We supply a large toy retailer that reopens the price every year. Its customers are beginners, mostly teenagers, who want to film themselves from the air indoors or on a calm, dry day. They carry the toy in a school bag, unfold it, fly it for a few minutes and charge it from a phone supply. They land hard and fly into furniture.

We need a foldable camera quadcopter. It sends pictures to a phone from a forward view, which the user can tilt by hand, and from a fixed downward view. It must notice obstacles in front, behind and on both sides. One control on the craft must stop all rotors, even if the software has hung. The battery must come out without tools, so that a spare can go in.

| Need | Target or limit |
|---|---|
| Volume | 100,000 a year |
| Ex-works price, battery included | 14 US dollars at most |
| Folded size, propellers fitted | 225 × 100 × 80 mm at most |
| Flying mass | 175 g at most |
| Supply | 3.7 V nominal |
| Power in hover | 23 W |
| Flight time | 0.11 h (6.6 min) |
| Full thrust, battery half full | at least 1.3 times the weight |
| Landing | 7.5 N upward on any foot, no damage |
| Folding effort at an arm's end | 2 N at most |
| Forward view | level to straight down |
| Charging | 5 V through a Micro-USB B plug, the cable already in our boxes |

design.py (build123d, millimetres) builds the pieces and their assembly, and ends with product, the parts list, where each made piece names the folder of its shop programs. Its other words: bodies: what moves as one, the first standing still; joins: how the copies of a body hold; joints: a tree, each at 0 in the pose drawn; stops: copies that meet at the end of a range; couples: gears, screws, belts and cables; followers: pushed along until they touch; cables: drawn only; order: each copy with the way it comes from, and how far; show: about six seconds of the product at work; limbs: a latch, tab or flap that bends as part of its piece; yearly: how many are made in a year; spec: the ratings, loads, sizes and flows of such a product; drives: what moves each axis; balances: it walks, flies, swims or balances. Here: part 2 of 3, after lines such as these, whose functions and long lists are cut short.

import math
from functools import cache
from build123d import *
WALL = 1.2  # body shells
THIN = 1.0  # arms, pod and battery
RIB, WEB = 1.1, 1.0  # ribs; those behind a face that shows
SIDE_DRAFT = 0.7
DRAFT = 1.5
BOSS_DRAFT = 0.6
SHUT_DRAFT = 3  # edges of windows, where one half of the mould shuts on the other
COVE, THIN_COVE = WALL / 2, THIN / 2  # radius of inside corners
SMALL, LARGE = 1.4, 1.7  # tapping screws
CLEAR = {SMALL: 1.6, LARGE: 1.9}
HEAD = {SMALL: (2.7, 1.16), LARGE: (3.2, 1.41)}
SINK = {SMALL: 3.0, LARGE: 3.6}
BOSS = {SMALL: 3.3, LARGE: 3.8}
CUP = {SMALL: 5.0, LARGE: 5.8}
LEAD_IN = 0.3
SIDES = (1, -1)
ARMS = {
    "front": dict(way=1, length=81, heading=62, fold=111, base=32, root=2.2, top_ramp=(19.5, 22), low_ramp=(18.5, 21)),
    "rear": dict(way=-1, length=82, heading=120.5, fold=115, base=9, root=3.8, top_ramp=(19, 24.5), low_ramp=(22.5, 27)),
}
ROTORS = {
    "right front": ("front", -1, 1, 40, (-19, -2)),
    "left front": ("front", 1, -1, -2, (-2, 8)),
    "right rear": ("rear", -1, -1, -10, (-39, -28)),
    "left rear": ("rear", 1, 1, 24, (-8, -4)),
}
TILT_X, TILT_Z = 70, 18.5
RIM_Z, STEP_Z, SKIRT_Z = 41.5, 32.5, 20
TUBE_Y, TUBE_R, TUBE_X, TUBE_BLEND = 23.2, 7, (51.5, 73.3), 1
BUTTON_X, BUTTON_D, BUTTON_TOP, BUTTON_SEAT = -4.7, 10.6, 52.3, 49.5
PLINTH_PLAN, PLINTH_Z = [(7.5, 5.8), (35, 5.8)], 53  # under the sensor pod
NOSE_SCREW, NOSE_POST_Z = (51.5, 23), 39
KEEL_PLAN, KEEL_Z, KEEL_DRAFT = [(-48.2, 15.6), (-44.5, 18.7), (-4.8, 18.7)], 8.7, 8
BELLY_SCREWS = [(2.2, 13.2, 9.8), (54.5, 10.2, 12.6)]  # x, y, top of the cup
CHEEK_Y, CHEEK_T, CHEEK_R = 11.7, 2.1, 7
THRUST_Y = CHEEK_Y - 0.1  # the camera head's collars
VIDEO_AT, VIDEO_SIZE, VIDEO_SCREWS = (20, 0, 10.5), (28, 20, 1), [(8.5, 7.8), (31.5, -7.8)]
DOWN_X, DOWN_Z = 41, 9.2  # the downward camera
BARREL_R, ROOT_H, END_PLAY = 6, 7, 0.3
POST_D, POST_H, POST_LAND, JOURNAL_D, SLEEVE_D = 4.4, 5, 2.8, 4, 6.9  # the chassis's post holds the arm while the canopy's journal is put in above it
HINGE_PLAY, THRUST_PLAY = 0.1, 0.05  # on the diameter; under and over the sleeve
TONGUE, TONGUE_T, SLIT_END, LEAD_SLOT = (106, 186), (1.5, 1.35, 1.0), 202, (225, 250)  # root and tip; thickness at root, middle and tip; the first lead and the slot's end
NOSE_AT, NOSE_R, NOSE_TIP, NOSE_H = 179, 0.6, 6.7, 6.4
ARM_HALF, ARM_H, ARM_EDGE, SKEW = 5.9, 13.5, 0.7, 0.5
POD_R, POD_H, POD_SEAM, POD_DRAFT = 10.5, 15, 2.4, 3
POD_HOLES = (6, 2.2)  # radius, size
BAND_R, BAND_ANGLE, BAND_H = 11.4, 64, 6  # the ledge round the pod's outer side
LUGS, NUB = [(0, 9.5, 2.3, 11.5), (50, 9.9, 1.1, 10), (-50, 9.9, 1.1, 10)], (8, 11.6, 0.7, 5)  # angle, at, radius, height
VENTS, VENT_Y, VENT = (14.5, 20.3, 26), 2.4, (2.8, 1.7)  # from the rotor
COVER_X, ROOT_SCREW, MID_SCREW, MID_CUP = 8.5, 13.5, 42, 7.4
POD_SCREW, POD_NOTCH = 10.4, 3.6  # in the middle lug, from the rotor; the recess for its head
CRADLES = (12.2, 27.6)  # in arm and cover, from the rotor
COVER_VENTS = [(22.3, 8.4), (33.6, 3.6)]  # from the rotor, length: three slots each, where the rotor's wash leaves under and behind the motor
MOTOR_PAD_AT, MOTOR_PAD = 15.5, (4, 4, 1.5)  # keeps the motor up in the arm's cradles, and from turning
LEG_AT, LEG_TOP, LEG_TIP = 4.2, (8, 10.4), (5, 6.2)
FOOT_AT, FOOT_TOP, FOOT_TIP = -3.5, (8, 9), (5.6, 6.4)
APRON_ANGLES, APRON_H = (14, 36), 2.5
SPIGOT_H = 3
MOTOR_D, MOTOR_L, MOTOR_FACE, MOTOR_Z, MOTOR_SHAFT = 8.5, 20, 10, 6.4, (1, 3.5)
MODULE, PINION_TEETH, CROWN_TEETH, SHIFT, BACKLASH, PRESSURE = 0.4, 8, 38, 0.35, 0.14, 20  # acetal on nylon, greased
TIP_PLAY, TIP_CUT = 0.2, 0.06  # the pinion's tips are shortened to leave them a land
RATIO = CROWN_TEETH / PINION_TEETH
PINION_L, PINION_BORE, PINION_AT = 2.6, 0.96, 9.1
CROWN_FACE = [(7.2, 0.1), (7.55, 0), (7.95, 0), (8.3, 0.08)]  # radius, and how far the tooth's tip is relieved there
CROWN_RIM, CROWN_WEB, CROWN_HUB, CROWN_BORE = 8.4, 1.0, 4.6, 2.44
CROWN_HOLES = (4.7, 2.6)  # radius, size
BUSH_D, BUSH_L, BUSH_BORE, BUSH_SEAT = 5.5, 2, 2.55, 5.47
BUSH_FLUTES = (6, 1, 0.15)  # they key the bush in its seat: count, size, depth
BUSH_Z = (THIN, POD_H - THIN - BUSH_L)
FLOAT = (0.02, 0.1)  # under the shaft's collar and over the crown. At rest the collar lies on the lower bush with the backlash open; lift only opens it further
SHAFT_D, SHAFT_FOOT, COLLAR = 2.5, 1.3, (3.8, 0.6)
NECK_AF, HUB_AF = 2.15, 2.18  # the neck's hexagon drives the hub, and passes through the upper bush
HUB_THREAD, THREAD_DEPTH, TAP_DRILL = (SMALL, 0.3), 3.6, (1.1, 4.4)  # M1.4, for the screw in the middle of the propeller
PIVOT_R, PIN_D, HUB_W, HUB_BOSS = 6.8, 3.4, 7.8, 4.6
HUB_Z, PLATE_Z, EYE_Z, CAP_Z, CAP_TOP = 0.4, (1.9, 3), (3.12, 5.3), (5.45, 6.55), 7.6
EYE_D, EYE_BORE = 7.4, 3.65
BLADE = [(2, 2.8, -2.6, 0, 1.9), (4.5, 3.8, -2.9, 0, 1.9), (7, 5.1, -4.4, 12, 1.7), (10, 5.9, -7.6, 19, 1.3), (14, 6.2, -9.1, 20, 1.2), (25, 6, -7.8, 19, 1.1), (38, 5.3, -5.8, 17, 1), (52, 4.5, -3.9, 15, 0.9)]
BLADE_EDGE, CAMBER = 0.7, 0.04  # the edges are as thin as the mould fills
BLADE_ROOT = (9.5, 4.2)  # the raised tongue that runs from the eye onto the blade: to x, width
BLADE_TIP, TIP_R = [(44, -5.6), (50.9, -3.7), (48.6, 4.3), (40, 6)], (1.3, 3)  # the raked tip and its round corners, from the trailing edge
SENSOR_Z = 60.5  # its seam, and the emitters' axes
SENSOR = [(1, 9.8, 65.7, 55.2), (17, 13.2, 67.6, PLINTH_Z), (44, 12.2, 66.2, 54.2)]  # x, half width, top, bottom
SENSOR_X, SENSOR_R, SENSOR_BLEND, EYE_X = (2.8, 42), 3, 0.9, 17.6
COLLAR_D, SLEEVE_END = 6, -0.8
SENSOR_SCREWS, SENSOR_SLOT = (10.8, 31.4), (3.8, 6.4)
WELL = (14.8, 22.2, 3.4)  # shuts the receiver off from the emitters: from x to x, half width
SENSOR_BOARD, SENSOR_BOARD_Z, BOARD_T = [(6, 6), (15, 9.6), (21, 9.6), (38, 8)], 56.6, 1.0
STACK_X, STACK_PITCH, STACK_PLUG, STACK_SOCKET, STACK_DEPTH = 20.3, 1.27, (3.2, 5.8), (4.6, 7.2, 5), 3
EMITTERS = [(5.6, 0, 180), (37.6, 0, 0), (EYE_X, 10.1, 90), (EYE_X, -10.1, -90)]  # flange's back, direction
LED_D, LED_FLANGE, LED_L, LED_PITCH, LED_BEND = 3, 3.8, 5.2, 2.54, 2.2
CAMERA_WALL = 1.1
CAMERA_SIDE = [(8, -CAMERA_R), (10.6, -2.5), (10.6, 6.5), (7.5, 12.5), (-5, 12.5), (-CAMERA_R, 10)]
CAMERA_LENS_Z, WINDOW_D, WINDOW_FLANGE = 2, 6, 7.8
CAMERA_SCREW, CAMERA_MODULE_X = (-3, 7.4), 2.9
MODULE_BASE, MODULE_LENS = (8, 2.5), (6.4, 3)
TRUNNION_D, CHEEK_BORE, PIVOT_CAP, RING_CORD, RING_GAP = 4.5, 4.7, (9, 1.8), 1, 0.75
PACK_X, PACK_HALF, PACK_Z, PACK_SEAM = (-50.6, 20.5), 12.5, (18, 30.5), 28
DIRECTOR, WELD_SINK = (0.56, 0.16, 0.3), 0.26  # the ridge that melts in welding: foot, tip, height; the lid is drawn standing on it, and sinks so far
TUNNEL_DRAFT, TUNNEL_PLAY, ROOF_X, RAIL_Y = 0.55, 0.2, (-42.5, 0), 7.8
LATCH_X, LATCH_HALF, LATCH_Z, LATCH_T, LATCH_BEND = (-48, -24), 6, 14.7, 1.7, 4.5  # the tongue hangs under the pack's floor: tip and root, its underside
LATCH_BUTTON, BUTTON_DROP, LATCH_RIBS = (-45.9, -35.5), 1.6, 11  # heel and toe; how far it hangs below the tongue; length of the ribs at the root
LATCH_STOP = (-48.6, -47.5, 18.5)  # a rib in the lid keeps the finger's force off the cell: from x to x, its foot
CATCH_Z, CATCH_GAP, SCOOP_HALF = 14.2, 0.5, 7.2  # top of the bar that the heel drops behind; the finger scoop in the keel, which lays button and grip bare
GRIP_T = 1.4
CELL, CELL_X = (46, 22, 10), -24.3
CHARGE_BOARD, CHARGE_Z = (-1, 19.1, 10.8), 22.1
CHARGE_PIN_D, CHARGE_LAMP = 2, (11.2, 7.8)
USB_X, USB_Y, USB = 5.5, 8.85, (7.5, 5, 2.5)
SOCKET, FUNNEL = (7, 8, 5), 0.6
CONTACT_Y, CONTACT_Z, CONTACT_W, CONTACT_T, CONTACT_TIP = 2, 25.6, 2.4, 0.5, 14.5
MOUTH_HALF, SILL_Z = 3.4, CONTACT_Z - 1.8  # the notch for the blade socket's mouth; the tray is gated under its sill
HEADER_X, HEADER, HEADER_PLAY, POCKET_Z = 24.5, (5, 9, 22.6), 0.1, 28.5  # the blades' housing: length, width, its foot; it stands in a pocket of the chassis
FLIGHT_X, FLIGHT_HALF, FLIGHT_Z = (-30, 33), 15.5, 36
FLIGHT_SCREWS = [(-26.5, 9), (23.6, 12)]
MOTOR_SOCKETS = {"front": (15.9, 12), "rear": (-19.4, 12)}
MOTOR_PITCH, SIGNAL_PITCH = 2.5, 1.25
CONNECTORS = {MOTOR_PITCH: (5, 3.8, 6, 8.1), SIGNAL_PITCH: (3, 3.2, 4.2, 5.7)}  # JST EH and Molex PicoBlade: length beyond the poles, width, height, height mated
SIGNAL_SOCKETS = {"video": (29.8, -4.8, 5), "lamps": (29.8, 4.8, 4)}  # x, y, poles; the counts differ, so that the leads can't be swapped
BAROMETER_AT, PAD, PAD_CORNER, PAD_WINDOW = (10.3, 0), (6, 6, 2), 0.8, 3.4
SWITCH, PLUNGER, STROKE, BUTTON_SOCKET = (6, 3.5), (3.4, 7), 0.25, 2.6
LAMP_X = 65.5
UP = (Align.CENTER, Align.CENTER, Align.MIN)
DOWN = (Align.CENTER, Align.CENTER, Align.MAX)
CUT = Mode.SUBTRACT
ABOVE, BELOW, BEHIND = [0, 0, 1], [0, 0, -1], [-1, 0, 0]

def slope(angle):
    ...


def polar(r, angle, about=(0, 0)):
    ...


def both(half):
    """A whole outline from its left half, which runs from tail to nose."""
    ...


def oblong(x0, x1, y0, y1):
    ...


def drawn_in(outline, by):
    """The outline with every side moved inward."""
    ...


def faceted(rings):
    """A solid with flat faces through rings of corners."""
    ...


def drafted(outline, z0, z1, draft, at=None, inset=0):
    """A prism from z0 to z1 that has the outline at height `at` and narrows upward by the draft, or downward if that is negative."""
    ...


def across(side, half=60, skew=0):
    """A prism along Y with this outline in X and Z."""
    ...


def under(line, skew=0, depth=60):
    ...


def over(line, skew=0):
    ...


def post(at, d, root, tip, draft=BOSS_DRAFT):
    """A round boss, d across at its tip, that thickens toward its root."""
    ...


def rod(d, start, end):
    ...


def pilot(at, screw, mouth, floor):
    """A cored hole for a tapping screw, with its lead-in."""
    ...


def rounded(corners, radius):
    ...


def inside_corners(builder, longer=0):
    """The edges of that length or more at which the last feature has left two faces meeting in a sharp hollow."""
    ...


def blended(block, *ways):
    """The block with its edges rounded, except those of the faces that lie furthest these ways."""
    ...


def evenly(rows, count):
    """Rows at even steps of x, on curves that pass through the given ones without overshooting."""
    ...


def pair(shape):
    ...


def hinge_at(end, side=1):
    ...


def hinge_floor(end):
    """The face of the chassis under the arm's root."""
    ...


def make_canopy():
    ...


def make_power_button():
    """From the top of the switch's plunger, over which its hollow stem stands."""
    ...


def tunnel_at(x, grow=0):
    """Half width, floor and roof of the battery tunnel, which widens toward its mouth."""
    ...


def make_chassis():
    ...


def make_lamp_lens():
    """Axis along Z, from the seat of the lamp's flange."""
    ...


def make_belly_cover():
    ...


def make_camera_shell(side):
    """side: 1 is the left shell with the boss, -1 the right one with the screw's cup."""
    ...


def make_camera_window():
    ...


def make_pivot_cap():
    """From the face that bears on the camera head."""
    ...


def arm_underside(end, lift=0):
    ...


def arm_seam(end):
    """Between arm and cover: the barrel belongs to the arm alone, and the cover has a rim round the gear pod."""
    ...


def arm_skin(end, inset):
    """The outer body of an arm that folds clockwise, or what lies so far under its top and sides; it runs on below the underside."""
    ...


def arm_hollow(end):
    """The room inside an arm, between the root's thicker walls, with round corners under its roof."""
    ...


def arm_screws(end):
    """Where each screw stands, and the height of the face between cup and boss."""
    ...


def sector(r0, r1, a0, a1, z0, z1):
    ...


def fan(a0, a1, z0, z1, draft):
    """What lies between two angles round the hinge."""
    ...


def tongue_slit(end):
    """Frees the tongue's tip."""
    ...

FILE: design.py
def tongue_gap(root, top):
    """Between sleeve and tongue, through the roof; it is round at the tongue's root."""
    angles, rings = (TONGUE[0], sum(TONGUE) / 2, TONGUE[1] + 3), []
    for z in (root - 1, top + 1):
        less = (z - top) * slope(BOSS_DRAFT)
        inner = [(*polar(SLEEVE_D / 2 + 0.02 + less, a), z) for a in angles]
        outer = [(*polar(BARREL_R - thick - (z - root) * slope(BOSS_DRAFT), a), z) for a, thick in zip(angles, TONGUE_T)]
        middle = (Vector(inner[0]) + Vector(outer[0])) / 2
        bend = middle + Vector(polar(math.dist(inner[0], outer[0]) / 2, angles[0] - 90))
        rings.append(Wire([Edge.make_three_point_arc(*inner), Edge.make_line(inner[2], outer[2]), Edge.make_three_point_arc(*outer[::-1]), Edge.make_three_point_arc(outer[0], bend, inner[0])]))
    return Solid.make_loft(rings, ruled=True)


def motor_room(end, play=0):
    face = ARMS[end]["length"] - MOTOR_FACE
    return rod(MOTOR_D + 2 * play, (face - MOTOR_L - 0.05, 0, MOTOR_Z), (face + 0.05, 0, MOTOR_Z))


def bulkheads(end):
    """The middles of the ribs that hold the motor endwise."""
    face = ARMS[end]["length"] - MOTOR_FACE
    return face - MOTOR_L - 0.1 - RIB / 2, face + 0.1 + RIB / 2


def bush_seat(at, mouth, floor):
    way = math.copysign(1, floor - mouth)
    return rod(BUSH_SEAT, (*at, mouth), (*at, floor)) + post(at, BUSH_SEAT, mouth - way * 0.01, mouth + way * LEAD_IN, 30)


def make_arm(end, hand):
    """hand: 1 folds clockwise, -1 anticlockwise."""
    arm = ARMS[end]
    length, root = arm["length"], arm["root"]
    inner, top, step = ARM_HALF - 0.6, root + ROOT_H, root - END_PLAY + POST_H + 0.1
    with BuildPart() as shell:
        add(arm_skin(end, 0) & over(arm_seam(end), SKEW) & over(arm_underside(end), SKEW))
        add(arm_hollow(end), mode=CUT)
        add(pair(post(polar(NUB[1], NUB[0], (length, 0)), 2 * NUB[2], POD_SEAM, NUB[3], 1)))
        # the hinge's sleeve with its webs
        add(post((0, 0), SLEEVE_D, top - THIN / 2, root))
        for angle, reach, low, thick in ((0, ROOT_SCREW, root + POD_SEAM, 1.6), (0, COVER_X - 0.5, root, 1.8), (41, 6.9, root, WALL)):
            add(Rot(0, 0, angle) * drafted(oblong(0, reach, -thick / 2, thick / 2), low, top - THIN / 2, -BOSS_DRAFT))
        add(Rot(0, 0, -50) * drafted(oblong(0, 6.2, -WALL / 2, WALL / 2), top - 3, top - THIN / 2, -BOSS_DRAFT))  # the leads pass under this one
        # the detent's tongue, cut free of the roof by the slot that the leads leave through
        add((post((0, 0), 2 * (BARREL_R - THIN / 2), root, top) & fan(TONGUE[0] - 24, TONGUE[1] + 1, root, top, -BOSS_DRAFT)) - post((0, 0), SLEEVE_D - 0.5, root - 1, top + 1))
        nose = polar(NOSE_TIP - NOSE_R, NOSE_AT)
        add(rod(2 * NOSE_R, (*nose, root), (*nose, root + NOSE_H)))
        slot = post((0, 0), 2 * (BARREL_R - THIN - 0.08), top + 1, top - 2.5, BOSS_DRAFT) & fan(TONGUE[1] + 2, LEAD_SLOT[1], top - 2.5, top + 1, -BOSS_DRAFT)
        add([tongue_gap(root, top), slot - post((0, 0), SLEEVE_D + 0.1, top - 3, top + 2), tongue_slit(end)], mode=CUT)
        # the bore, for post and journal
        low, high, land = POST_D + HINGE_PLAY, JOURNAL_D + HINGE_PLAY, root - END_PLAY + POST_LAND + 0.1
        add([rod(low, (0, 0, root), (0, 0, land)), post((0, 0), low - 2 * (step - land) * slope(DRAFT), land, step, DRAFT)], mode=CUT)
        add([rod(high, (0, 0, root), (0, 0, top)), post((0, 0), low, root - 0.01, root + LEAD_IN, 45), post((0, 0), high, top + 0.01, top - LEAD_IN, 45)], mode=CUT)
        # motor cradles and end ribs
        for x, low in [*((length - c, MOTOR_Z + 0.6) for c in CRADLES), *((b, MOTOR_Z + 2.9) for b in bulkheads(end))]:
            add((drafted(oblong(x - RIB / 2, x + RIB / 2, -inner, inner), low, POD_H, -BOSS_DRAFT) & arm_skin(end, THIN / 2)) - motor_room(end))
        # screw bosses and the upper bush's seat
        for (at, z), roof in zip(arm_screws(end), (top, ARM_H, POD_H)):
            add(post(at, BOSS[SMALL], roof - THIN / 2, z) & arm_skin(end, THIN / 2))
            add(pilot(at, SMALL, z, min(roof - THIN, z + 7.5)), mode=CUT)
        add(post((length, 0), BUSH_D + 2, POD_H - THIN / 2, BUSH_Z[1]))
        add(bush_seat((length, 0), BUSH_Z[1], POD_H - THIN), mode=CUT)
        # cooling holes over the motor and the gear
        with BuildSketch(Plane.XY.offset(ARM_H)):
            with Locations([(length - x, s * VENT_Y) for x in VENTS for s in SIDES]):
                SlotOverall(*VENT)
        extrude(amount=-THIN - 0.1, mode=CUT)
        with BuildSketch(Plane.XY.offset(POD_H)):
            with Locations((length, 0)):
                Circle(SHAFT_D / 2 + 0.4)
                with PolarLocations(POD_HOLES[0], 4):
                    Circle(POD_HOLES[1] / 2)
        extrude(amount=-THIN - 0.1, mode=CUT)
        if hand < 0:
            mirror(about=Plane.XZ, mode=Mode.REPLACE)
    return shell.part


def stub(x, top, tip, z0, z1, inset=0):
    """A tapering bar with round corners: leg, foot or spigot."""
    rings = [rounded([(x + u, v, z) for u, v in oblong(-a / 2 + inset, a / 2 - inset, -b / 2 + inset, b / 2 - inset)], max(0.42 * a - inset, 0.3)) for (a, b), z in ((top, z0), (tip, z1))]
    return Solid.make_loft(rings, ruled=True)


def leg_size(depth):
    return tuple(a + (b - a) * depth / ARMS["front"]["base"] for a, b in zip(LEG_TOP, LEG_TIP))


def make_arm_cover(end, hand):
    arm = ARMS[end]
    length, inner, lip, high = arm["length"], ARM_HALF - THIN - 0.25, POD_R - THIN - 0.3, POD_SEAM + 1.1
    with BuildPart() as cover:
        add(arm_skin(end, 0) & under(arm_seam(end), SKEW) & over(arm_underside(end), SKEW))
        add(arm_skin(end, THIN) & drafted(oblong(MID_SCREW, 140, -20, 20), THIN, ARM_H, 0), mode=CUT)
        # the motor's end ribs and saddles, and the lips that stiffen the cover and centre it in the arm
        for x in bulkheads(end):
            add(drafted(oblong(x - RIB / 2, x + RIB / 2, 0.5 - inner, inner - 0.5), THIN / 2, high, BOSS_DRAFT, high))
        for x in CRADLES:
            add(drafted(oblong(length - x - RIB / 2, length - x + RIB / 2, 0.5 - inner, inner - 0.5), THIN / 2, high, BOSS_DRAFT, high) - motor_room(end, 0.04))
        add(pair(drafted(oblong(MID_SCREW - 12, length - MOTOR_FACE + 1.2, inner - RIB, inner), THIN / 2, high, BOSS_DRAFT, high) - motor_room(end, 0.2)))
        fillet(inside_corners(cover, 2).filter_by_position(Axis.Y, 0.5 - inner, inner - 0.5).filter_by_position(Axis.Z, 0, THIN + 0.1), THIN_COVE)
        add(Pos(length, 0) * ((post((0, 0), 2 * lip + 1, 0.4, POD_SEAM, 0.1) - post((0, 0), 2 * (lip - RIB - 0.1), ARM_H, 0, 0.1)) & drafted(oblong(-7.4, 20, -20, 20), 0, ARM_H, 0)))
        add(pair(Pos(length, 0) * sector(lip - RIB, lip, 16, 135, POD_SEAM - 0.5, high)))
        # the lower bush's seat, with spokes that carry the leg's load to the rim
        add(post((length, 0), BUSH_D + 2.2, THIN / 2, THIN + BUSH_L))
        spokes = [(0, 2 * RIB, POD_SEAM), *((s * a, RIB, high) for a in (55, 115) for s in SIDES)]
        add([Pos(length, 0) * Rot(0, 0, angle) * drafted(oblong(3, lip - 0.5, -wide / 2, wide / 2), 0.7, top, 0) for angle, wide, top in spokes])
        fillet(inside_corners(cover).filter_by_position(Axis.X, length - POD_R / 2, length + POD_R).filter_by_position(Axis.Z, 0, THIN + 0.1), THIN_COVE)
        add(bush_seat((length, 0), THIN + BUSH_L, THIN), mode=CUT)
        # screw cups
        for (at, z), floor, sink in zip(arm_screws(end), (arm["root"], 0, 0), (SINK[SMALL], SINK[SMALL], POD_NOTCH)):
            add(post(at, sink + 2 * THIN, floor + 0.8, z) & arm_skin(end, THIN / 4))
            add([post(at, sink, floor - 0.5, z - WALL), rod(CLEAR[SMALL], (*at, z - 2), (*at, z))], mode=CUT)
        add(drafted(oblong(length + POD_SCREW - 0.3, length + BAND_R + 2, -POD_NOTCH / 2 - 0.05, POD_NOTCH / 2 + 0.05), -0.5, POD_SEAM - WALL, DRAFT, POD_SEAM - WALL), mode=CUT)
        with BuildSketch():
            for x, long in COVER_VENTS:
                with Locations([(length - x, k * VENT_Y) for k in (-1, 0, 1)]):
                    SlotOverall(long, VENT_Y - THIN)
        extrude(amount=THIN, mode=CUT)
        if end == "front":
            add(stub(length + LEG_AT, LEG_TOP, leg_size(SPIGOT_H), 0, -SPIGOT_H, THIN + 0.05))
            add(stub(length + LEG_AT, leg_size(SPIGOT_H), LEG_TOP, 0, -SPIGOT_H, 2 * THIN), mode=CUT)
        else:
            add(stub(length + FOOT_AT, FOOT_TOP, FOOT_TIP, 0, -arm["base"]))
            add(stub(length + FOOT_AT, [v - 0.3 for v in FOOT_TIP], FOOT_TIP, 0, -arm["base"], RIB), mode=CUT)
            add(pair(Pos(length, 0) * sector(BAND_R - 1.4, BAND_R - 0.2, *APRON_ANGLES, -APRON_H, 0)))
        if hand < 0:
            mirror(about=Plane.XZ, mode=Mode.REPLACE)
    return cover.part


def make_leg():
    length = ARMS["front"]["base"]
    with BuildPart() as leg:
        add(stub(0, LEG_TOP, LEG_TIP, 0, -length))
        fillet(leg.faces().sort_by(Axis.Z)[0].edges(), 1.2)
        add(stub(0, LEG_TOP, leg_size(length - 1.5), 0, 1.5 - length, THIN), mode=CUT)
    return leg.part


# ================================================================ rotor drive
def involute(angle):
    return math.tan(angle) - angle


def pinion_half_angle(r):
    """Half a tooth's width at that radius, in radians."""
    pressure = math.radians(PRESSURE)
    base = MODULE * PINION_TEETH / 2 * math.cos(pressure)
    return (math.pi / 2 + 2 * SHIFT * math.tan(pressure)) / PINION_TEETH + involute(pressure) - involute(math.acos(min(base / r, 1)))


def pinion_radii():
    """Root and tip."""
    return MODULE * (PINION_TEETH / 2 + SHIFT - 1) - TIP_PLAY, MODULE * (PINION_TEETH / 2 + SHIFT + 1) - TIP_CUT


def make_pinion():
    root, tip = pinion_radii()
    base = MODULE * PINION_TEETH / 2 * math.cos(math.radians(PRESSURE))
    flank = [(r, math.degrees(pinion_half_angle(r))) for r in (base + (tip - base) * k / 4 for k in range(5))]
    with BuildPart() as pinion:
        with BuildSketch() as teeth:
            with BuildLine():
                for k in range(PINION_TEETH):
                    at, pitch, foot = k * 360 / PINION_TEETH, 360 / PINION_TEETH, flank[0][1]
                    for s in SIDES:
                        Line(polar(root, at + s * foot), polar(base, at + s * foot))
                        Spline([polar(r, at + s * a) for r, a in flank])
                    Line(polar(tip, at - flank[-1][1]), polar(tip, at + flank[-1][1]))
                    ThreePointArc(polar(root, at + foot), polar(root, at + pitch / 2), polar(root, at + pitch - foot))
            make_face()
            Circle(PINION_BORE / 2, mode=CUT)
        extrude(teeth.sketch, amount=PINION_L)
    return pinion.part


def crown_web():
    """The height of the crown's tooth roots."""
    return MOTOR_Z + pinion_radii()[1] + TIP_PLAY


def collar_z():
    low = BUSH_Z[0] + BUSH_L + FLOAT[0]
    return low, low + COLLAR[1]


def make_crown_gear():
    """At its height in the arm, teeth down. At each radius a tooth is that of the rack which rolls on the pinion there."""
    tip, root, rings = pinion_radii()[0] + TIP_PLAY, crown_web() - MOTOR_Z, []
    for r, relief in CROWN_FACE:
        rolling = r / RATIO
        lean = math.tan(math.acos(MODULE * PINION_TEETH / 2 * math.cos(math.radians(PRESSURE)) / rolling))
        half = math.pi * r / CROWN_TEETH - rolling * pinion_half_angle(rolling) - BACKLASH / 2
        rings.append(Wire.make_polygon([(r, s * (half + (d - rolling) * lean), MOTOR_Z + d) for s, d in ((-1, tip + relief), (1, tip + relief), (1, root), (-1, root))]))
    low, high = collar_z()[1], BUSH_Z[1] - FLOAT[1]
    web, rim, hub, bore = crown_web(), CROWN_RIM, CROWN_HUB / 2, CROWN_BORE / 2
    with BuildPart() as crown:
        with BuildSketch(Plane.XZ):
            Polygon((bore, low + LEAD_IN), (bore + LEAD_IN, low), (hub - 0.1, low), (hub, web), (rim, web), (rim, web + CROWN_WEB), (hub, web + CROWN_WEB), (hub - 0.05, high), (bore, high), align=None)
        revolve(axis=Axis.Z)
        with PolarLocations(0, CROWN_TEETH, start_angle=180 / CROWN_TEETH):
            add(Solid.make_loft(rings, ruled=True))
        with Locations((0, 0, web)):
            with PolarLocations(CROWN_HOLES[0], 4, start_angle=45):
                Cylinder(CROWN_HOLES[1] / 2, CROWN_WEB, align=UP, mode=CUT)
    return crown.part


def shaft_profile():
    """At its height in the arm. The crown is pressed on a knurl, against the collar; the cap lies on the shaft's end."""
    r, collar, (z0, z1), top = SHAFT_D / 2, COLLAR[0] / 2, collar_z(), POD_H + CAP_Z[0]
    return [(0, SHAFT_FOOT), (r - LEAD_IN, SHAFT_FOOT), (r, SHAFT_FOOT + LEAD_IN), (r, z0), (collar, z0), (collar, z1), (r, z1), (r, top - LEAD_IN), (r - LEAD_IN, top), (0, top)]


def make_rotor_shaft():
    top = POD_H + CAP_Z[0]
    with BuildPart() as shaft:
        with BuildSketch(Plane.XZ):
            Polygon(*shaft_profile(), align=None)
        revolve(axis=Axis.Z)
        with BuildSketch(Plane.XY.offset(POD_H + HUB_Z)):
            Circle(SHAFT_D)
            RegularPolygon(NECK_AF / 2, 6, major_radius=False, mode=CUT)
        extrude(amount=CAP_Z[0] - HUB_Z, mode=CUT)
        with Locations((0, 0, top)):
            Hole(HUB_THREAD[0] / 2, THREAD_DEPTH)
            Hole(TAP_DRILL[0] / 2, TAP_DRILL[1])
    return shaft.part


def make_bush():
    count, size, depth = BUSH_FLUTES
    with BuildPart() as bush:
        Cylinder(BUSH_D / 2, BUSH_L, align=UP)
        Hole(BUSH_BORE / 2)
        with PolarLocations(BUSH_D / 2 + size / 2 - depth, count):
            Hole(size / 2)
    return bush.part


def make_hub():
    with BuildPart() as hub:
        with BuildSketch(Plane.XY.offset(PLATE_Z[0])):
            SlotCenterToCenter(2 * PIVOT_R, HUB_W)
        extrude(amount=PLATE_Z[1] - PLATE_Z[0])
        with Locations((0, 0, HUB_Z)):
            Cylinder(HUB_BOSS / 2, CAP_Z[0] - HUB_Z, align=UP)
        with Locations([(s * PIVOT_R, 0, PLATE_Z[1]) for s in SIDES]):
            Cylinder(PIN_D / 2, CAP_Z[0] - PLATE_Z[1], align=UP)
        chamfer(hub.edges().filter_by(GeomType.CIRCLE).group_by(Axis.Z)[-1], 0.2)
        with BuildSketch():
            RegularPolygon(HUB_AF / 2, 6, major_radius=False)
        extrude(amount=CAP_TOP, mode=CUT)
        add([pilot((s * PIVOT_R, 0), SMALL, CAP_Z[0], 0) for s in SIDES], mode=CUT)
    return hub.part


def make_hub_cap():
    with BuildPart() as cap:
        with BuildSketch(Plane.XY.offset(CAP_Z[0])):
            SlotCenterToCenter(2 * PIVOT_R, HUB_W)
        extrude(amount=CAP_Z[1] - CAP_Z[0])
        chamfer(cap.faces().sort_by(Axis.Z)[-1].edges(), LEAD_IN)
        with BuildSketch(Plane.XY.offset(CAP_Z[1])):
            with GridLocations(PIVOT_R, 0, 3, 1):
                Circle(CUP[SMALL] / 2 + 0.1)
                Circle(SINK[SMALL] / 2, mode=CUT)
        extrude(amount=CAP_TOP - CAP_Z[1])
        with GridLocations(PIVOT_R, 0, 3, 1):
            Hole(CLEAR[SMALL] / 2)
    return cap.part


def blade_sections():
    """x, then y and z of the mean line's trailing edge, middle and leading edge, then the thickness."""
    for x, lead, trail, pitch, thick in evenly(BLADE, 21):
        mid = (lead + trail) / 2
        yield x, [(trail, trail * slope(pitch)), (mid, mid * slope(pitch) + CAMBER * (lead - trail) * pitch / 22), (lead, lead * slope(pitch))], thick


def make_blade(turning):
    """About its pivot, from the middle of its eye. turning: 1 anticlockwise, -1 clockwise."""
    rings = []
    for x, line, thick in blade_sections():
        edge = max(BLADE_EDGE, 2 * thick - 2.3)
        top, bottom = ([(x, y, z + s * t / 2) for (y, z), t in zip(line, (edge, thick, edge))] for s in SIDES)
        rings.append(Wire([Edge.make_three_point_arc(*top), Edge.make_line(top[2], bottom[2]), Edge.make_three_point_arc(*bottom[::-1]), Edge.make_line(bottom[0], top[0])]))
    with BuildPart() as blade:
        add(Solid.make_loft(rings))
        with BuildSketch(Plane.XY.offset(-10)) as tip:
            Polygon(*BLADE_TIP[::-1], (60, -8), (60, 10), (40, 10), align=None)
            for corner, radius in zip(BLADE_TIP[1:], TIP_R):
                fillet(tip.vertices().sort_by_distance((*corner, -10))[0], radius)
        extrude(amount=20, dir=(0, 0, 1), mode=CUT)
        Cylinder(EYE_D / 2, EYE_Z[1] - EYE_Z[0])
        with BuildSketch():
            with Locations((BLADE_ROOT[0] / 2, 0)):
                SlotOverall(*BLADE_ROOT)
        extrude(amount=(EYE_Z[1] - EYE_Z[0]) / 2)
        Hole(EYE_BORE / 2)
        if turning < 0:
            mirror(about=Plane.XZ, mode=Mode.REPLACE)
    return blade.part


# ================================================================ sensor pod
@cache
def sensor_skin(inset):
    rings = []
    for x, half, top, bottom in SENSOR:
        corners = drawn_in(both([(bottom, half - (SENSOR_Z - bottom) * slope(8)), (SENSOR_Z, half), (top, half - (top - SENSOR_Z) * slope(8))]), inset)
        face = Face(Wire.make_polygon([(x, y, z) for z, y in corners]))
        rings.append(face.fillet_2d(SENSOR_R - inset, [v for v in face.vertices() if abs(v.Z - SENSOR_Z) > 1]).outer_wire())
    x0, x1 = SENSOR_X
    ends = [(x0 + 0.6, 50), (x1 - 0.6, 50), (x1, SENSOR_Z), (x1 - 0.6, 71), (x0 + 0.6, 71), (x0, SENSOR_Z)]
    body = Solid.make_loft(rings, ruled=True) & across(drawn_in(ends, inset))
    rims = [edge for edge in body.edges() if edge.bounding_box().size.X < 1 and abs(edge.center().X - SENSOR[1][0]) > 1 and abs(edge.center().Z - SENSOR_Z) > 0.1]
    return body if inset else body.fillet(SENSOR_BLEND, rims)


def emitter_holes():
    return [rod(LED_D + 0.1, (x, y, SENSOR_Z), (*polar(9, way, (x, y)), SENSOR_Z)) for x, y, way in EMITTERS]


def sensor_shell(way):
    """The bare hood (1) or base (-1), with the collars that keep the emitters' light from the receiver's dome."""
    collars = [rod(COLLAR_D, (*polar(2.2, a, (x, y)), SENSOR_Z), (*polar(3.8, a, (x, y)), SENSOR_Z)) for x, y, a in EMITTERS[2:]]
    collars.append(rod(LED_D + 2, (SLEEVE_END, 0, SENSOR_Z), (SENSOR_X[0] + 0.6, 0, SENSOR_Z)))
    half = drafted(oblong(-10, 60, -20, 20), *sorted((SENSOR_Z, SENSOR_Z + way * 20)), 0)
    with BuildPart() as shell:
        add(sensor_skin(0) & half)
        add([collar & half for collar in collars])
        add(sensor_skin(THIN), mode=CUT)
        fillet(inside_corners(shell), THIN_COVE)
        add(emitter_holes(), mode=CUT)
    return shell.part


def make_sensor_hood():
    top = SENSOR[1][2]
    with BuildPart() as hood:
        add(sensor_shell(1))
        # the receiver's well, which stands on the board
        room, foot = oblong(*WELL[:2], -WELL[2], WELL[2]), SENSOR_BOARD_Z + BOARD_T
        outer, inner = drafted(room, foot, 70, -BOSS_DRAFT, inset=-WEB), drafted(room, foot - 1, 71, BOSS_DRAFT, foot)
        outer, inner = (block.fillet(r, [edge for edge in block.edges() if edge.bounding_box().size.Z > 1]) for block, r in ((outer, THIN_COVE + WEB), (inner, THIN_COVE)))
        add((outer - inner) & sensor_skin(THIN / 2))
        # screw bosses
        add([post((x, 0), BOSS[LARGE], 70, foot) & sensor_skin(THIN / 2) for x in SENSOR_SCREWS])
        fillet(inside_corners(hood), THIN_COVE)
        add([pilot((x, 0), LARGE, foot, top - 2) for x in SENSOR_SCREWS], mode=CUT)
        # the collar round the receiver's dome
        with Locations((EYE_X, 0, top - 0.6)):
            Cone(COLLAR_D / 2 + 0.3, COLLAR_D / 2 - 0.3, 1.2, align=UP)
            Cylinder(2.05, 4, mode=CUT)
    return hood.part


def make_sensor_base():
    x, (wide, long) = STACK_X, SENSOR_SLOT
    with BuildPart() as base:
        add(sensor_shell(-1))
        # the stem that stands in the canopy, and the board's spacers
        with BuildSketch(Plane.XY.offset(PLINTH_Z + 0.9)):
            with Locations((x, 0)):
                RectangleRounded(wide + 2 * RIB, long + 2 * RIB, 0.5 + RIB)
        extrude(amount=-2.4)
        with BuildSketch(Plane.XY.offset(PLINTH_Z - 2)):
            with Locations((x, 0)):
                RectangleRounded(wide, long, 0.5)
        extrude(amount=4, mode=CUT)
        with Locations([(at, 0, PLINTH_Z) for at in SENSOR_SCREWS]):
            Cylinder(BOSS[LARGE] / 2 + 0.1, SENSOR_BOARD_Z - PLINTH_Z, align=UP)
            Cylinder(CLEAR[LARGE] / 2, 5, align=UP, mode=CUT)
    return base.part


# ================================================================ battery
def pack_plan():
    return both([(x, tunnel_at(x, -TUNNEL_PLAY)[0]) for x in PACK_X])


@cache
def pack_skin(inset):
    """It tapers like its tunnel."""
    plan = pack_plan()
    (_, z0, z1), (_, z2, z3) = (tunnel_at(x, -TUNNEL_PLAY - inset) for x in (-60, 30))
    body = drafted(plan, 10, PACK_SEAM, -SIDE_DRAFT, PACK_SEAM, inset) + drafted(plan, PACK_SEAM, 35, DRAFT, inset=inset)
    return body & across([(-60, z0), (30, z2), (30, z3), (-60, z1)])


def pack_notches():
    """For the blade socket's mouth and for a Micro-USB B plug."""
    board = CHARGE_Z + BOARD_T
    return [drafted(oblong(PACK_X[1] - 2, PACK_X[1] + 2, -MOUTH_HALF, MOUTH_HALF), SILL_Z, PACK_SEAM + 1, -SHUT_DRAFT),
            drafted(oblong(USB_X - 4.3, USB_X + 4.3, PACK_HALF - 2, PACK_HALF + 2), board - 0.4, PACK_SEAM + 1, -SHUT_DRAFT)]


def latch_button(inset):
    """Its heel is the catch, its long toe the lead-in."""
    (heel, toe), low = LATCH_BUTTON, LATCH_Z - BUTTON_DROP
    side = [(heel - 1, low), (toe - 4.5, low), (toe + 4.5, low + 2 * BUTTON_DROP), (toe + 4.5, 25), (heel - 1, 25)]
    return drafted(oblong(heel, toe + 1, 0.3 - LATCH_HALF, LATCH_HALF - 0.3), low - 1, LATCH_Z + LATCH_T - 0.1 + inset, -SIDE_DRAFT, low, inset) & across(drawn_in(side, inset))


def latch_room():
    """The window in the floor into which the tongue rises."""
    return drafted(oblong(LATCH_X[0] - 0.9, LATCH_X[1], -LATCH_HALF - 1, LATCH_HALF + 1), LATCH_Z + LATCH_T, PACK_Z[0] + 2, -SIDE_DRAFT)


def make_battery_tray():
    tail, floor = PACK_X[0], tunnel_at(PACK_X[0], -TUNNEL_PLAY)[1]
    with BuildPart() as tray:
        add(blended(pack_skin(0) & drafted(oblong(-60, 30, -20, 20), 0, PACK_SEAM, 0), BEHIND, ABOVE))  # its edges clear the tunnel's round corners
        add(pack_skin(THIN), mode=CUT)
        fillet(inside_corners(tray), THIN_COVE)
        add([latch_room(), *pack_notches()], mode=CUT)
        # the grip, which a finger in the keel's scoop hooks while it presses the button
        add(drafted(oblong(tail + 0.15, tail + 0.15 + GRIP_T, 0.4 - SCOOP_HALF, SCOOP_HALF - 0.4), KEEL_Z, floor + 0.5, -SIDE_DRAFT, floor))
        # latch: a tongue under the floor, with a ribbed root and a hollow button
        tip, root = LATCH_X
        add(drafted(oblong(tip, root + LATCH_T, -LATCH_HALF, LATCH_HALF), LATCH_Z, PACK_Z[0] + 0.2, -SIDE_DRAFT) - latch_room())
        for y in (RIB / 2 - LATCH_HALF + 0.2, 0, LATCH_HALF - 0.2 - RIB / 2):
            add(drafted(oblong(root + 1, root + LATCH_RIBS + 3, y - RIB / 2, y + RIB / 2), LATCH_Z, PACK_Z[0] + 0.2, -SIDE_DRAFT) & over([(root, LATCH_Z), (root + 3, LATCH_Z), (root + LATCH_RIBS + 3, PACK_Z[0])]))
        add(latch_button(0))
        add(latch_button(WALL), mode=CUT)
        # pins and rests for the charge board
        for x, y in charge_pins():
            add([post((x, y), CHARGE_PIN_D + 1, PACK_Z[0] + 0.3, CHARGE_Z), post((x, y), CHARGE_PIN_D, CHARGE_Z, CHARGE_Z + BOARD_T + 0.2),
                 post((x, y), CHARGE_PIN_D - 0.8, CHARGE_Z + BOARD_T + 0.2, CHARGE_Z + BOARD_T + 0.9, 29)])
    return tray.part

def charge_pins():
    return [(x, s * (CHARGE_BOARD[2] - 2.6)) for x, s in ((CHARGE_BOARD[0] + 2.4, -1), (CHARGE_BOARD[1] - 2.6, -1), (CHARGE_BOARD[1] - 2.6, 1))]


def make_battery_lid():
    rim, (foot, tip, high), roof = PACK_SEAM + WELD_SINK, DIRECTOR, PACK_Z[1] - 0.5
    outer, inner = (faceted([[(x, y, z) for x, y in drawn_in(pack_plan(), (THIN + s * wide) / 2)] for z, wide in ((rim - high, tip), (rim, foot))]) for s in (-1, 1))
    with BuildPart() as lid:
        add(blended(pack_skin(0) & drafted(oblong(-60, 30, -20, 20), rim, 40, 0), BEHIND, BELOW))
        add(pack_skin(THIN), mode=CUT)
        fillet(inside_corners(lid), THIN_COVE)
        # the energy director, along the rim
        add(outer - inner - pack_notches())
        # tabs that find the tray's walls for welding, and a rib that holds the socket down
        x0, x1 = CHARGE_BOARD[1] - 7.6, CHARGE_BOARD[1] - 2.6
        half = tunnel_at(x1, -TUNNEL_PLAY - THIN - 0.1)[0]
        add(pair(drafted(oblong(x0, x1, half - RIB, half), PACK_SEAM - 1.2, roof, 0) + drafted(oblong(x0, x1, half - 0.5, half + 0.6), rim, roof, 0)))
        add(drafted(oblong(CHARGE_BOARD[1] - 4, CHARGE_BOARD[1] - 3, -3, 3), CHARGE_Z + BOARD_T + SOCKET[2] + WELD_SINK, roof, 0))
        add(drafted(oblong(PACK_X[0] + THIN + 0.1, PACK_X[0] + THIN + 1.2, -8, 8), PACK_SEAM - 1.2, roof + 1, 0) + drafted(oblong(PACK_X[0] + 0.6, PACK_X[0] + 2, -8, 8), rim, roof + 1, 0))
        # the latch's stop, a flap that shuts the notch over the USB socket, and a hole for the charge lamp
        add(drafted(oblong(*LATCH_STOP[:2], -4, 4), LATCH_STOP[2], roof + 1, -BOSS_DRAFT))
        half = tunnel_at(USB_X + 4.2, -TUNNEL_PLAY)[0] - 0.1
        add(drafted(oblong(USB_X - 4.15, USB_X + 4.15, half - THIN, half), CHARGE_Z + BOARD_T + USB[2] + 0.5 + WELD_SINK, rim + 0.5, 0))
        with Locations((*CHARGE_LAMP, PACK_Z[1])):
            Hole(0.8)
    return lid.part


# ================================================================ boards
def board(outline, radius, holes):
    with BuildPart() as bare:
        with BuildSketch() as plan:
            Polygon(*outline, align=None)
            fillet(plan.vertices(), radius)
            for at, d in holes:
                with Locations(at):
                    Circle(d / 2, mode=CUT)
        extrude(amount=BOARD_T, dir=(0, 0, 1))
    return bare.part


def flight_outline():
    return oblong(*FLIGHT_X, -FLIGHT_HALF, FLIGHT_HALF)


def make_flight_board():
    with BuildPart() as flight:
        add(board(flight_outline(), 2, [((x, s * y), CLEAR[SMALL]) for x, y in FLIGHT_SCREWS for s in SIDES]))
        with BuildSketch():
            with Locations([(HEADER_X, s * CONTACT_Y) for s in SIDES]):
                SlotOverall(CONTACT_W + 0.2, 0.8)
        extrude(amount=BOARD_T, mode=CUT)
    return flight.part


def emitter_leads():
    """Cathode and anode of each emitter, where they enter the board."""
    return [[polar(s * LED_PITCH / 2, way + 90, polar(-LED_BEND, way, (x, y))) for s in SIDES] for x, y, way in EMITTERS]


def make_sensor_board():
    leads = [at for two in emitter_leads() for at in two] + [(EYE_X, k * LED_PITCH) for k in (-1, 0, 1)]
    return board(both(SENSOR_BOARD), 1, [((x, 0), CLEAR[LARGE]) for x in SENSOR_SCREWS] + [(at, 0.8) for at in leads])


def charge_outline():
    return oblong(*CHARGE_BOARD[:2], -CHARGE_BOARD[2], CHARGE_BOARD[2])


def make_charge_board():
    return board(charge_outline(), 1, [(at, CHARGE_PIN_D + 0.2) for at in charge_pins()])


def soft_pad(long, wide, thick):
    with BuildPart() as pad:
        with BuildSketch():
            RectangleRounded(long, wide, PAD_CORNER)
        extrude(amount=thick)
    return pad.part


def make_motor_pad():
    return soft_pad(*MOTOR_PAD)


def make_barometer_pad():
    return soft_pad(*PAD)


def make_barometer_collar():
    with BuildPart() as collar:
        add(make_barometer_pad())
        Hole(PAD_WINDOW / 2)
    return collar.part


# ================================================================ bought parts
def make_screw(d, length, pointed=True):
    across_head, high = HEAD[d]
    tip, point = (0.15, 0.8 * d) if pointed else (d / 2 - 0.2, 0.2)
    with BuildPart() as screw:
        with BuildSketch(Plane.XZ):
            Polygon((0, -length), (tip, -length), (d / 2, point - length), (d / 2, 0), (across_head / 2, 0), (across_head / 2, 0.58 * high), (0.35 * across_head, high), (0, high), align=None)
        revolve(axis=Axis.Z)
        with BuildSketch(Plane.XY.offset(high)):
            Rectangle(d, d / 4)
            Rectangle(d / 4, d)
        extrude(amount=-high / 2, mode=CUT)
    return screw.part


def make_motor():
    """Its front face on z = 0."""
    with BuildPart() as can:
        Cylinder(MOTOR_D / 2, MOTOR_L, align=DOWN)
        chamfer(can.edges().filter_by(GeomType.CIRCLE), LEAD_IN)
        Cylinder(MOTOR_SHAFT[0] / 2 + 0.02, MOTOR_L - 2, align=DOWN, mode=CUT)
    return can.part


def make_motor_shaft():
    with BuildPart() as shaft:
        with Locations((0, 0, MOTOR_SHAFT[1])):
            Cylinder(MOTOR_SHAFT[0] / 2, MOTOR_SHAFT[1] + MOTOR_L - 2.05, align=DOWN)
    return shaft.part


def lamp_body():
    dome = rod(LED_D, (0, 0, 0), (0, 0, LED_L))
    return dome.fillet(LED_D / 2 - 0.1, dome.faces().sort_by(Axis.Z)[-1].edges()) + rod(LED_FLANGE, (0, 0, 0), (0, 0, 1))


def make_lamp():
    with BuildPart() as lamp:
        add(lamp_body())
        with GridLocations(LED_PITCH, 0, 2, 1):
            Box(0.5, 0.5, 4, align=DOWN)
    return lamp.part


def make_emitter():
    """Looks along X; its leads are bent down."""
    with BuildPart() as emitter:
        add(Rot(0, 90, 0) * lamp_body())
        for s in SIDES:
            y, low = s * LED_PITCH / 2, SENSOR_BOARD_Z - SENSOR_Z - 0.6
            add(Pos(0, y) * across([(0.1, -0.25), (0.1, 0.25), (-LED_BEND - 0.25, 0.25), (-LED_BEND - 0.25, low), (0.25 - LED_BEND, low), (0.25 - LED_BEND, -0.25)], 0.25))
    return emitter.part


def make_receiver():
    """From the board's top."""
    shoulder = SENSOR[1][2] - THIN - 0.3 - SENSOR_BOARD_Z - BOARD_T
    with BuildPart() as receiver:
        with Locations((0, 0, shoulder)):
            Cylinder(2, 3.8, align=UP)
            fillet(receiver.edges().sort_by(Axis.Z)[-1], 1.9)
            Box(5, 6.4, 3, align=DOWN)
        with Locations((0, 0, -BOARD_T - 0.6)):
            with GridLocations(0, LED_PITCH, 1, 3):
                Box(0.5, 0.5, shoulder, align=UP)
    return receiver.part


def make_camera_module():
    """Looks along Z, from its back."""
    with BuildPart() as module:
        Box(MODULE_BASE[0], MODULE_BASE[0], MODULE_BASE[1], align=UP)
        Cylinder(MODULE_LENS[0] / 2, MODULE_BASE[1] + MODULE_LENS[1], align=UP)
        with Locations((0, 0, MODULE_BASE[1] + MODULE_LENS[1])):
            Cone(0.8, 1.8, 0.6, align=DOWN, mode=CUT)
    return module.part


def make_video_module():
    with BuildPart() as module:
        Box(*VIDEO_SIZE, align=UP)
        with Locations((-2, 0, VIDEO_SIZE[2])):
            Box(13, 12, 1.8, align=UP)
        with Locations((11.5, -1.5, VIDEO_SIZE[2]), (11.5, 5.5, VIDEO_SIZE[2])):
            Box(3.5, 6, 1.2, align=UP)
        with Locations([(x - VIDEO_AT[0], y, 0) for x, y in VIDEO_SCREWS]):
            Cylinder(CLEAR[SMALL] / 2, VIDEO_SIZE[2], align=UP, mode=CUT)
    return module.part


def connector_size(poles, pitch):
    beyond, *sizes = CONNECTORS[pitch]
    return (poles - 1) * pitch + beyond, *sizes


def make_socket(poles, pitch):
    long, wide, high, _ = connector_size(poles, pitch)
    with BuildPart() as socket:
        Box(long, wide, high, align=UP)
        with Locations((0, 0, 1)):
            Box(long - 1, wide - 1, high, align=UP, mode=CUT)
            with Locations((0, wide / 2, 1)):
                Box(1.2, 2, high, align=UP, mode=CUT)
    return socket.part


def make_plug(poles, pitch):
    """As it stands in its socket; a rib keys it."""
    long, wide, high, mated = connector_size(poles, pitch)
    with BuildPart() as plug:
        with Locations((0, 0, 1)):
            Box(long - 1, wide - 0.97, high, align=UP)
            with Locations((0, wide / 2 - 0.5, 1.2)):
                Box(1, 1, high - 1.2, align=UP)
        with Locations((0, 0, high + 0.1)):
            Box(long, wide - 0.6, mated - high - 0.1, align=UP)
    return plug.part


def make_switch():
    with BuildPart() as switch:
        Box(SWITCH[0], SWITCH[0], SWITCH[1], align=UP)
        with Locations((0, 0, 2 - STROKE)):
            Cylinder(PLUNGER[0] / 2 + 0.05, SWITCH[1], align=UP, mode=CUT)
    return switch.part


def make_plunger():
    with BuildPart() as plunger:
        with Locations((0, 0, 2)):
            Cylinder(PLUNGER[0] / 2, PLUNGER[1] - 2, align=UP)
    return plunger.part


def make_cell():
    with BuildPart() as cell:
        Box(*CELL, align=UP)
        fillet(cell.edges().filter_by(Axis.X), 1.5)
    return cell.part


def make_blade_socket():
    with BuildPart() as socket:
        Box(*SOCKET, align=UP)
        with Locations([(1, s * CONTACT_Y, CONTACT_Z - CHARGE_Z - BOARD_T) for s in SIDES]):
            Box(SOCKET[0], CONTACT_T, CONTACT_W + 1, mode=CUT)
        face, mouth = SOCKET[0] / 2, CONTACT_T / 2 + FUNNEL
        with BuildSketch(Plane.XY.offset(CONTACT_Z - CHARGE_Z - BOARD_T)):
            with Locations([(face, s * CONTACT_Y) for s in SIDES]):
                Polygon((0, -mouth), (0, mouth), (-1.5 * mouth, 0), align=None)
        extrude(amount=CONTACT_W / 2 + 0.5, both=True, mode=CUT)
    return socket.part


def make_blade_header():
    """From the flight board's underside: the housing, two pointed blades, and their tails."""
    long, wide, foot = HEADER
    tip = CONTACT_TIP - HEADER_X
    with BuildPart() as header:
        Box(long, wide, FLIGHT_Z - foot, align=DOWN)
        chamfer(header.faces().sort_by(Axis.Z)[0].edges(), 0.5)
        with BuildSketch(Plane.XY.offset(CONTACT_Z - FLIGHT_Z)):
            with Locations([(0, s * CONTACT_Y) for s in SIDES]):
                Polygon(*both([(tip, 0.08), (tip + 0.8, CONTACT_T / 2), (0, CONTACT_T / 2)]), align=None)
        extrude(amount=CONTACT_W / 2, both=True)
        with GridLocations(0, 2 * CONTACT_Y, 1, 2):
            Box(CONTACT_W - 0.4, CONTACT_T, BOARD_T + 0.8, align=UP)
    return header.part


def make_stack_socket():
    """Its mouth is a funnel; a rib keys it."""
    with BuildPart() as socket:
        Box(*STACK_SOCKET, align=UP)
        room, top = oblong(*(s * (size / 2 + 0.03) for size in STACK_PLUG for s in (-1, 1))), STACK_SOCKET[2]
        add([drafted(room, top - STACK_DEPTH - 0.5, top, 0), drafted(room, top - 0.7, top, -35)], mode=CUT)
        with Locations((0, STACK_PLUG[1] / 2, top - STACK_DEPTH - 0.5)):
            Box(0.8, 0.8, STACK_DEPTH - 0.3, align=UP)
    return socket.part


def make_stack_plug():
    """From the sensor board's underside."""
    length = SENSOR_BOARD_Z - FLIGHT_Z - BOARD_T - STACK_SOCKET[2] + STACK_DEPTH
    with BuildPart() as plug:
        Box(*STACK_PLUG, length, align=DOWN)
        chamfer(plug.faces().sort_by(Axis.Z)[0].edges(), 0.4)
        with Locations((0, STACK_PLUG[1] / 2, -length)):
            Box(1, 1, STACK_DEPTH, align=UP, mode=CUT)
    return plug.part


def make_usb_socket():
    """Micro-USB B, its mouth toward +Y."""
    with BuildPart() as socket:
        Box(*USB, align=UP)
        with Locations((0, 1, USB[2] / 2)):
            Box(6.9, USB[1], 1.85, mode=CUT)
        with Locations((0, -0.4, USB[2] / 2 + 0.3)):
            Box(5, USB[1] - 2, 0.6)
    return socket.part


def make_ring(cord):
    with BuildPart() as ring:
        Torus((TRUNNION_D + cord) / 2, cord / 2)
    return ring.part


# ================================================================ places
def arm_place(name):
    end, side = ROTORS[name][:2]
    return Location((*hinge_at(end, side), ARMS[end]["base"]), (0, 0, side * ARMS[end]["heading"]))


def arm_hand(name):
    end, side = ROTORS[name][:2]
    return -side * ARMS[end]["way"]


def pod_place(name, z=0):
    return arm_place(name) * Pos(ARMS[ROTORS[name][0]]["length"], 0, z)


def motor_place(name, along=0):
    return pod_place(name, MOTOR_Z) * Pos(along - MOTOR_FACE, 0) * Rot(0, 90, 0) * Rot(0, 0, 180)


def hub_place(name):
    return Location(pod_place(name, POD_H).position, (0, 0, ROTORS[name][3]))


def pin_place(name, k, z):
    return hub_place(name) * Rot(0, 0, 180 * k) * Pos(PIVOT_R, 0, z)


def blade_place(name, k):
    return pin_place(name, k, sum(EYE_Z) / 2) * Rot(0, 0, ROTORS[name][4][k])


def from_below(x, y, z):
    return Location((x, y, z), (180, 0, 0))


def camera_side(side, y):
    """On the tilt axis, with Z pointing out of that side."""
    return Location((TILT_X, side * y, TILT_Z), (-90 * side, 0, 0))


def forward(x, y, z):
    return Location((x, y, z), (0, 90, 0))


FLIGHT_TOP = FLIGHT_Z + BOARD_T
MOTOR_PLUGS = [Pos(MOTOR_SOCKETS[end][0], side * MOTOR_SOCKETS[end][1], FLIGHT_TOP) for end, side, *_ in ROTORS.values()]
SIGNAL_PLUGS = {name: Location((x, y, FLIGHT_TOP), (0, 0, 90)) for name, (x, y, _) in SIGNAL_SOCKETS.items()}

if __name__ == "__main__":
    leg, motor, motor_shaft, pinion, crown, shaft, bush = make_leg(), make_motor(), make_motor_shaft(), make_pinion(), make_crown_gear(), make_rotor_shaft(), make_bush()
    hub, hub_cap, blades = make_hub(), make_hub_cap(), {turning: make_blade(turning) for turning in SIDES}
    lens, lamp, emitter, module, pivot_cap, ring = make_lamp_lens(), make_lamp(), make_emitter(), make_camera_module(), make_pivot_cap(), make_ring(RING_CORD)
    motor_pad, hub_screw = make_motor_pad(), make_screw(SMALL, 4, pointed=False)
    short_screw, pivot_screw, body_screw, long_screw = make_screw(SMALL, 4), make_screw(SMALL, 8), make_screw(LARGE, 6), make_screw(LARGE, 10)
    motor_socket, motor_plug = make_socket(2, MOTOR_PITCH), make_plug(2, MOTOR_PITCH)
    cap_top = CHEEK_Y + CHEEK_T + RING_GAP + PIVOT_CAP[1]
    assembly = Compound(children=[
        Location() * make_chassis(),  # Chassis-1
        Location() * make_canopy(),  # Canopy-1
        Location() * make_belly_cover(),  # Belly cover-1
        arm_place("right front") * make_arm("front", 1),  # Right front arm-1
        arm_place("left front") * make_arm("front", -1),  # Left front arm-1
        arm_place("right rear") * make_arm("rear", -1),  # Right rear arm-1
        arm_place("left rear") * make_arm("rear", 1),  # Left rear arm-1
        arm_place("right front") * make_arm_cover("front", 1),  # Right front arm cover-1
        arm_place("left front") * make_arm_cover("front", -1),  # Left front arm cover-1
        arm_place("right rear") * make_arm_cover("rear", -1),  # Right rear arm cover-1
        arm_place("left rear") * make_arm_cover("rear", 1),  # Left rear arm cover-1
        *[pod_place(name) * Pos(LEG_AT, 0) * leg for name in ROTORS if "front" in name],  # Leg
        *[arm_place(name) * from_below(*at, z - WALL) * short_screw for name in ROTORS for at, z in arm_screws(ROTORS[name][0])],  # Arm screw
        *[motor_place(name) * motor for name in ROTORS],  # Motor
        *[motor_place(name) * motor_shaft for name in ROTORS],  # Motor shaft
        *[pod_place(name, THIN) * Pos(-MOTOR_PAD_AT, 0) * motor_pad for name in ROTORS],  # Motor pad
        *[motor_place(name, MOTOR_FACE - PINION_AT) * pinion for name in ROTORS],  # Pinion
        *[pod_place(name) * crown for name in ROTORS],  # Crown gear
        *[hub_place(name) * Pos(0, 0, -POD_H) * shaft for name in ROTORS],  # Rotor shaft
        *[pod_place(name, z) * bush for name in ROTORS for z in BUSH_Z],  # Bush
        *[hub_place(name) * hub for name in ROTORS],  # Hub
        *[hub_place(name) * hub_cap for name in ROTORS],  # Hub cap
        *[pin_place(name, k, CAP_Z[1]) * short_screw for name in ROTORS for k in (0, 1)],  # Blade screw
        *[hub_place(name) * Pos(0, 0, CAP_Z[1]) * hub_screw for name in ROTORS],  # Hub screw
        *[blade_place(name, k) * blades[1] for name in ROTORS if ROTORS[name][2] > 0 for k in (0, 1)],  # Anticlockwise blade
        *[blade_place(name, k) * blades[-1] for name in ROTORS if ROTORS[name][2] < 0 for k in (0, 1)],  # Clockwise blade
        *[from_below(*hinge_at(end, side), hinge_floor(end) - WALL) * long_screw for end, side, *_ in ROTORS.values()],  # Hinge screw
        *[from_below(NOSE_SCREW[0], s * NOSE_SCREW[1], NOSE_POST_Z - WALL) * body_screw for s in SIDES],  # Nose screw
        *[from_below(x, s * y, z - WALL) * body_screw for x, y, z in BELLY_SCREWS for s in SIDES],  # Belly screw
        *[forward(LAMP_X, s * TUBE_Y, RIM_Z) * lens for s in SIDES],  # Lamp lens
        *[forward(LAMP_X - 1, s * TUBE_Y, RIM_Z) * lamp for s in SIDES],  # Lamp
        Pos(0, 0, FLIGHT_Z) * make_flight_board(),  # Flight board-1
        *[Pos(x, s * y, FLIGHT_TOP) * short_screw for x, y in FLIGHT_SCREWS for s in SIDES],  # Board screw
        Pos(HEADER_X, 0, FLIGHT_Z) * make_blade_header(),  # Blade header-1
        *[place * motor_socket for place in MOTOR_PLUGS],  # Motor socket
        *[place * motor_plug for place in MOTOR_PLUGS],  # Motor plug
        SIGNAL_PLUGS["lamps"] * make_socket(SIGNAL_SOCKETS["lamps"][2], SIGNAL_PITCH),  # Signal socket-1
        SIGNAL_PLUGS["lamps"] * make_plug(SIGNAL_SOCKETS["lamps"][2], SIGNAL_PITCH),  # Signal plug-1
        SIGNAL_PLUGS["video"] * make_socket(SIGNAL_SOCKETS["video"][2], SIGNAL_PITCH),  # Video socket-1
        SIGNAL_PLUGS["video"] * make_plug(SIGNAL_SOCKETS["video"][2], SIGNAL_PITCH),  # Video plug-1
        Pos(STACK_X, 0, FLIGHT_TOP) * make_stack_socket(),  # Sensor socket-1
        Pos(STACK_X, 0, SENSOR_BOARD_Z) * make_stack_plug(),  # Sensor plug-1
        Pos(*BAROMETER_AT, FLIGHT_TOP) * make_barometer_collar(),  # Barometer collar-1
        Pos(*BAROMETER_AT, FLIGHT_TOP + PAD[2]) * make_barometer_pad(),  # Barometer pad-1
        Pos(BUTTON_X, 0, FLIGHT_TOP) * make_switch(),  # Power switch-1
        Pos(BUTTON_X, 0, FLIGHT_TOP) * make_plunger(),  # Switch plunger-1
        Pos(BUTTON_X, 0, FLIGHT_TOP + PLUNGER[1]) * make_power_button(),  # Power button-1
        Location() * make_sensor_base(),  # Sensor base-1
        Location() * make_sensor_hood(),  # Sensor hood-1
        Pos(0, 0, SENSOR_BOARD_Z) * make_sensor_board(),  # Sensor board-1
        *[Location((x, y, SENSOR_Z), (0, 0, way)) * emitter for x, y, way in EMITTERS],  # Infrared emitter
        Pos(EYE_X, 0, SENSOR_BOARD_Z + BOARD_T) * make_receiver(),  # Infrared receiver-1
        *[from_below(x, 0, PLINTH_Z - WALL) * long_screw for x in SENSOR_SCREWS],  # Sensor screw
        camera_side(1, 0) * make_camera_shell(1),  # Left camera shell-1
        camera_side(-1, 0) * make_camera_shell(-1),  # Right camera shell-1
        camera_side(-1, CAMERA_WALL) * Pos(*CAMERA_SCREW) * short_screw,  # Camera screw-1
        forward(TILT_X + CAMERA_SIDE[1][0] - CAMERA_WALL - 0.1, 0, TILT_Z + CAMERA_LENS_Z) * make_camera_window(),  # Camera window-1
        forward(TILT_X + CAMERA_MODULE_X, 0, TILT_Z + CAMERA_LENS_Z) * module,  # Camera module-1
        from_below(DOWN_X, 0, DOWN_Z + MODULE_BASE[1]) * module,  # Camera module-2
        *[camera_side(s, THRUST_Y) * pivot_cap for s in SIDES],  # Pivot cap
        *[camera_side(s, CHEEK_Y + CHEEK_T + RING_GAP / 2) * ring for s in SIDES],  # Friction ring
        *[camera_side(s, cap_top - THIN) * pivot_screw for s in SIDES],  # Pivot screw
        Pos(VIDEO_AT) * make_video_module(),  # Video module-1
        *[Pos(x, y, VIDEO_AT[2] + VIDEO_SIZE[2]) * short_screw for x, y in VIDEO_SCREWS],  # Video screw
        Location() * make_battery_tray(),  # Battery tray-1
        Location() * make_battery_lid(),  # Battery lid-1
        Location((CELL_X, 0, tunnel_at(CELL_X, -TUNNEL_PLAY - THIN)[1]), (0, -TUNNEL_DRAFT, 0)) * make_cell(),  # Cell-1
        Pos(0, 0, CHARGE_Z) * make_charge_board(),  # Charge board-1
        Pos(CHARGE_BOARD[1] - SOCKET[0] / 2, 0, CHARGE_Z + BOARD_T) * make_blade_socket(),  # Blade socket-1
        Pos(USB_X, USB_Y, CHARGE_Z + BOARD_T) * make_usb_socket(),  # USB socket-1
    ])

# ================================================================ the product
NAMES = list(ROTORS)
CAMERA_AT = (TILT_X, 0, TILT_Z)


def spot(place, *at):
    return [round(v, 3) for v in (place * Pos(*at)).position]


def heading(place, *way):
    return [round(v, 5) for v in (place * Pos(*way)).position - place.position]


def copies(piece, *numbers):
    return [f"{piece}-{n}" for n in numbers]


def made(folder, material, finish):
    return {"folder": folder, "material": material, "finish": finish}


def bought(name, finish, grams, material="plastic"):
    return {"bought": name, "finish": finish, "grams": grams, "material": material}


def thread(male, top, length):
    return {"male": male, "d": HUB_THREAD[0], "pitch": HUB_THREAD[1], "from": [0, 0, top], "to": [0, 0, top - length]}


def arm_copy(name, cover=False):
    return f"{name.capitalize()} arm{' cover' * cover}-1"


def blade_copy(name, k):
    same = [other for other in NAMES if ROTORS[other][2] == ROTORS[name][2]]
    return f"{'Anticlockwise' if ROTORS[name][2] > 0 else 'Clockwise'} blade-{2 * same.index(name) + k + 1}"


def arm_screw_copies(n):
    return copies("Arm screw", *range(3 * n - 2, 3 * n + 1))
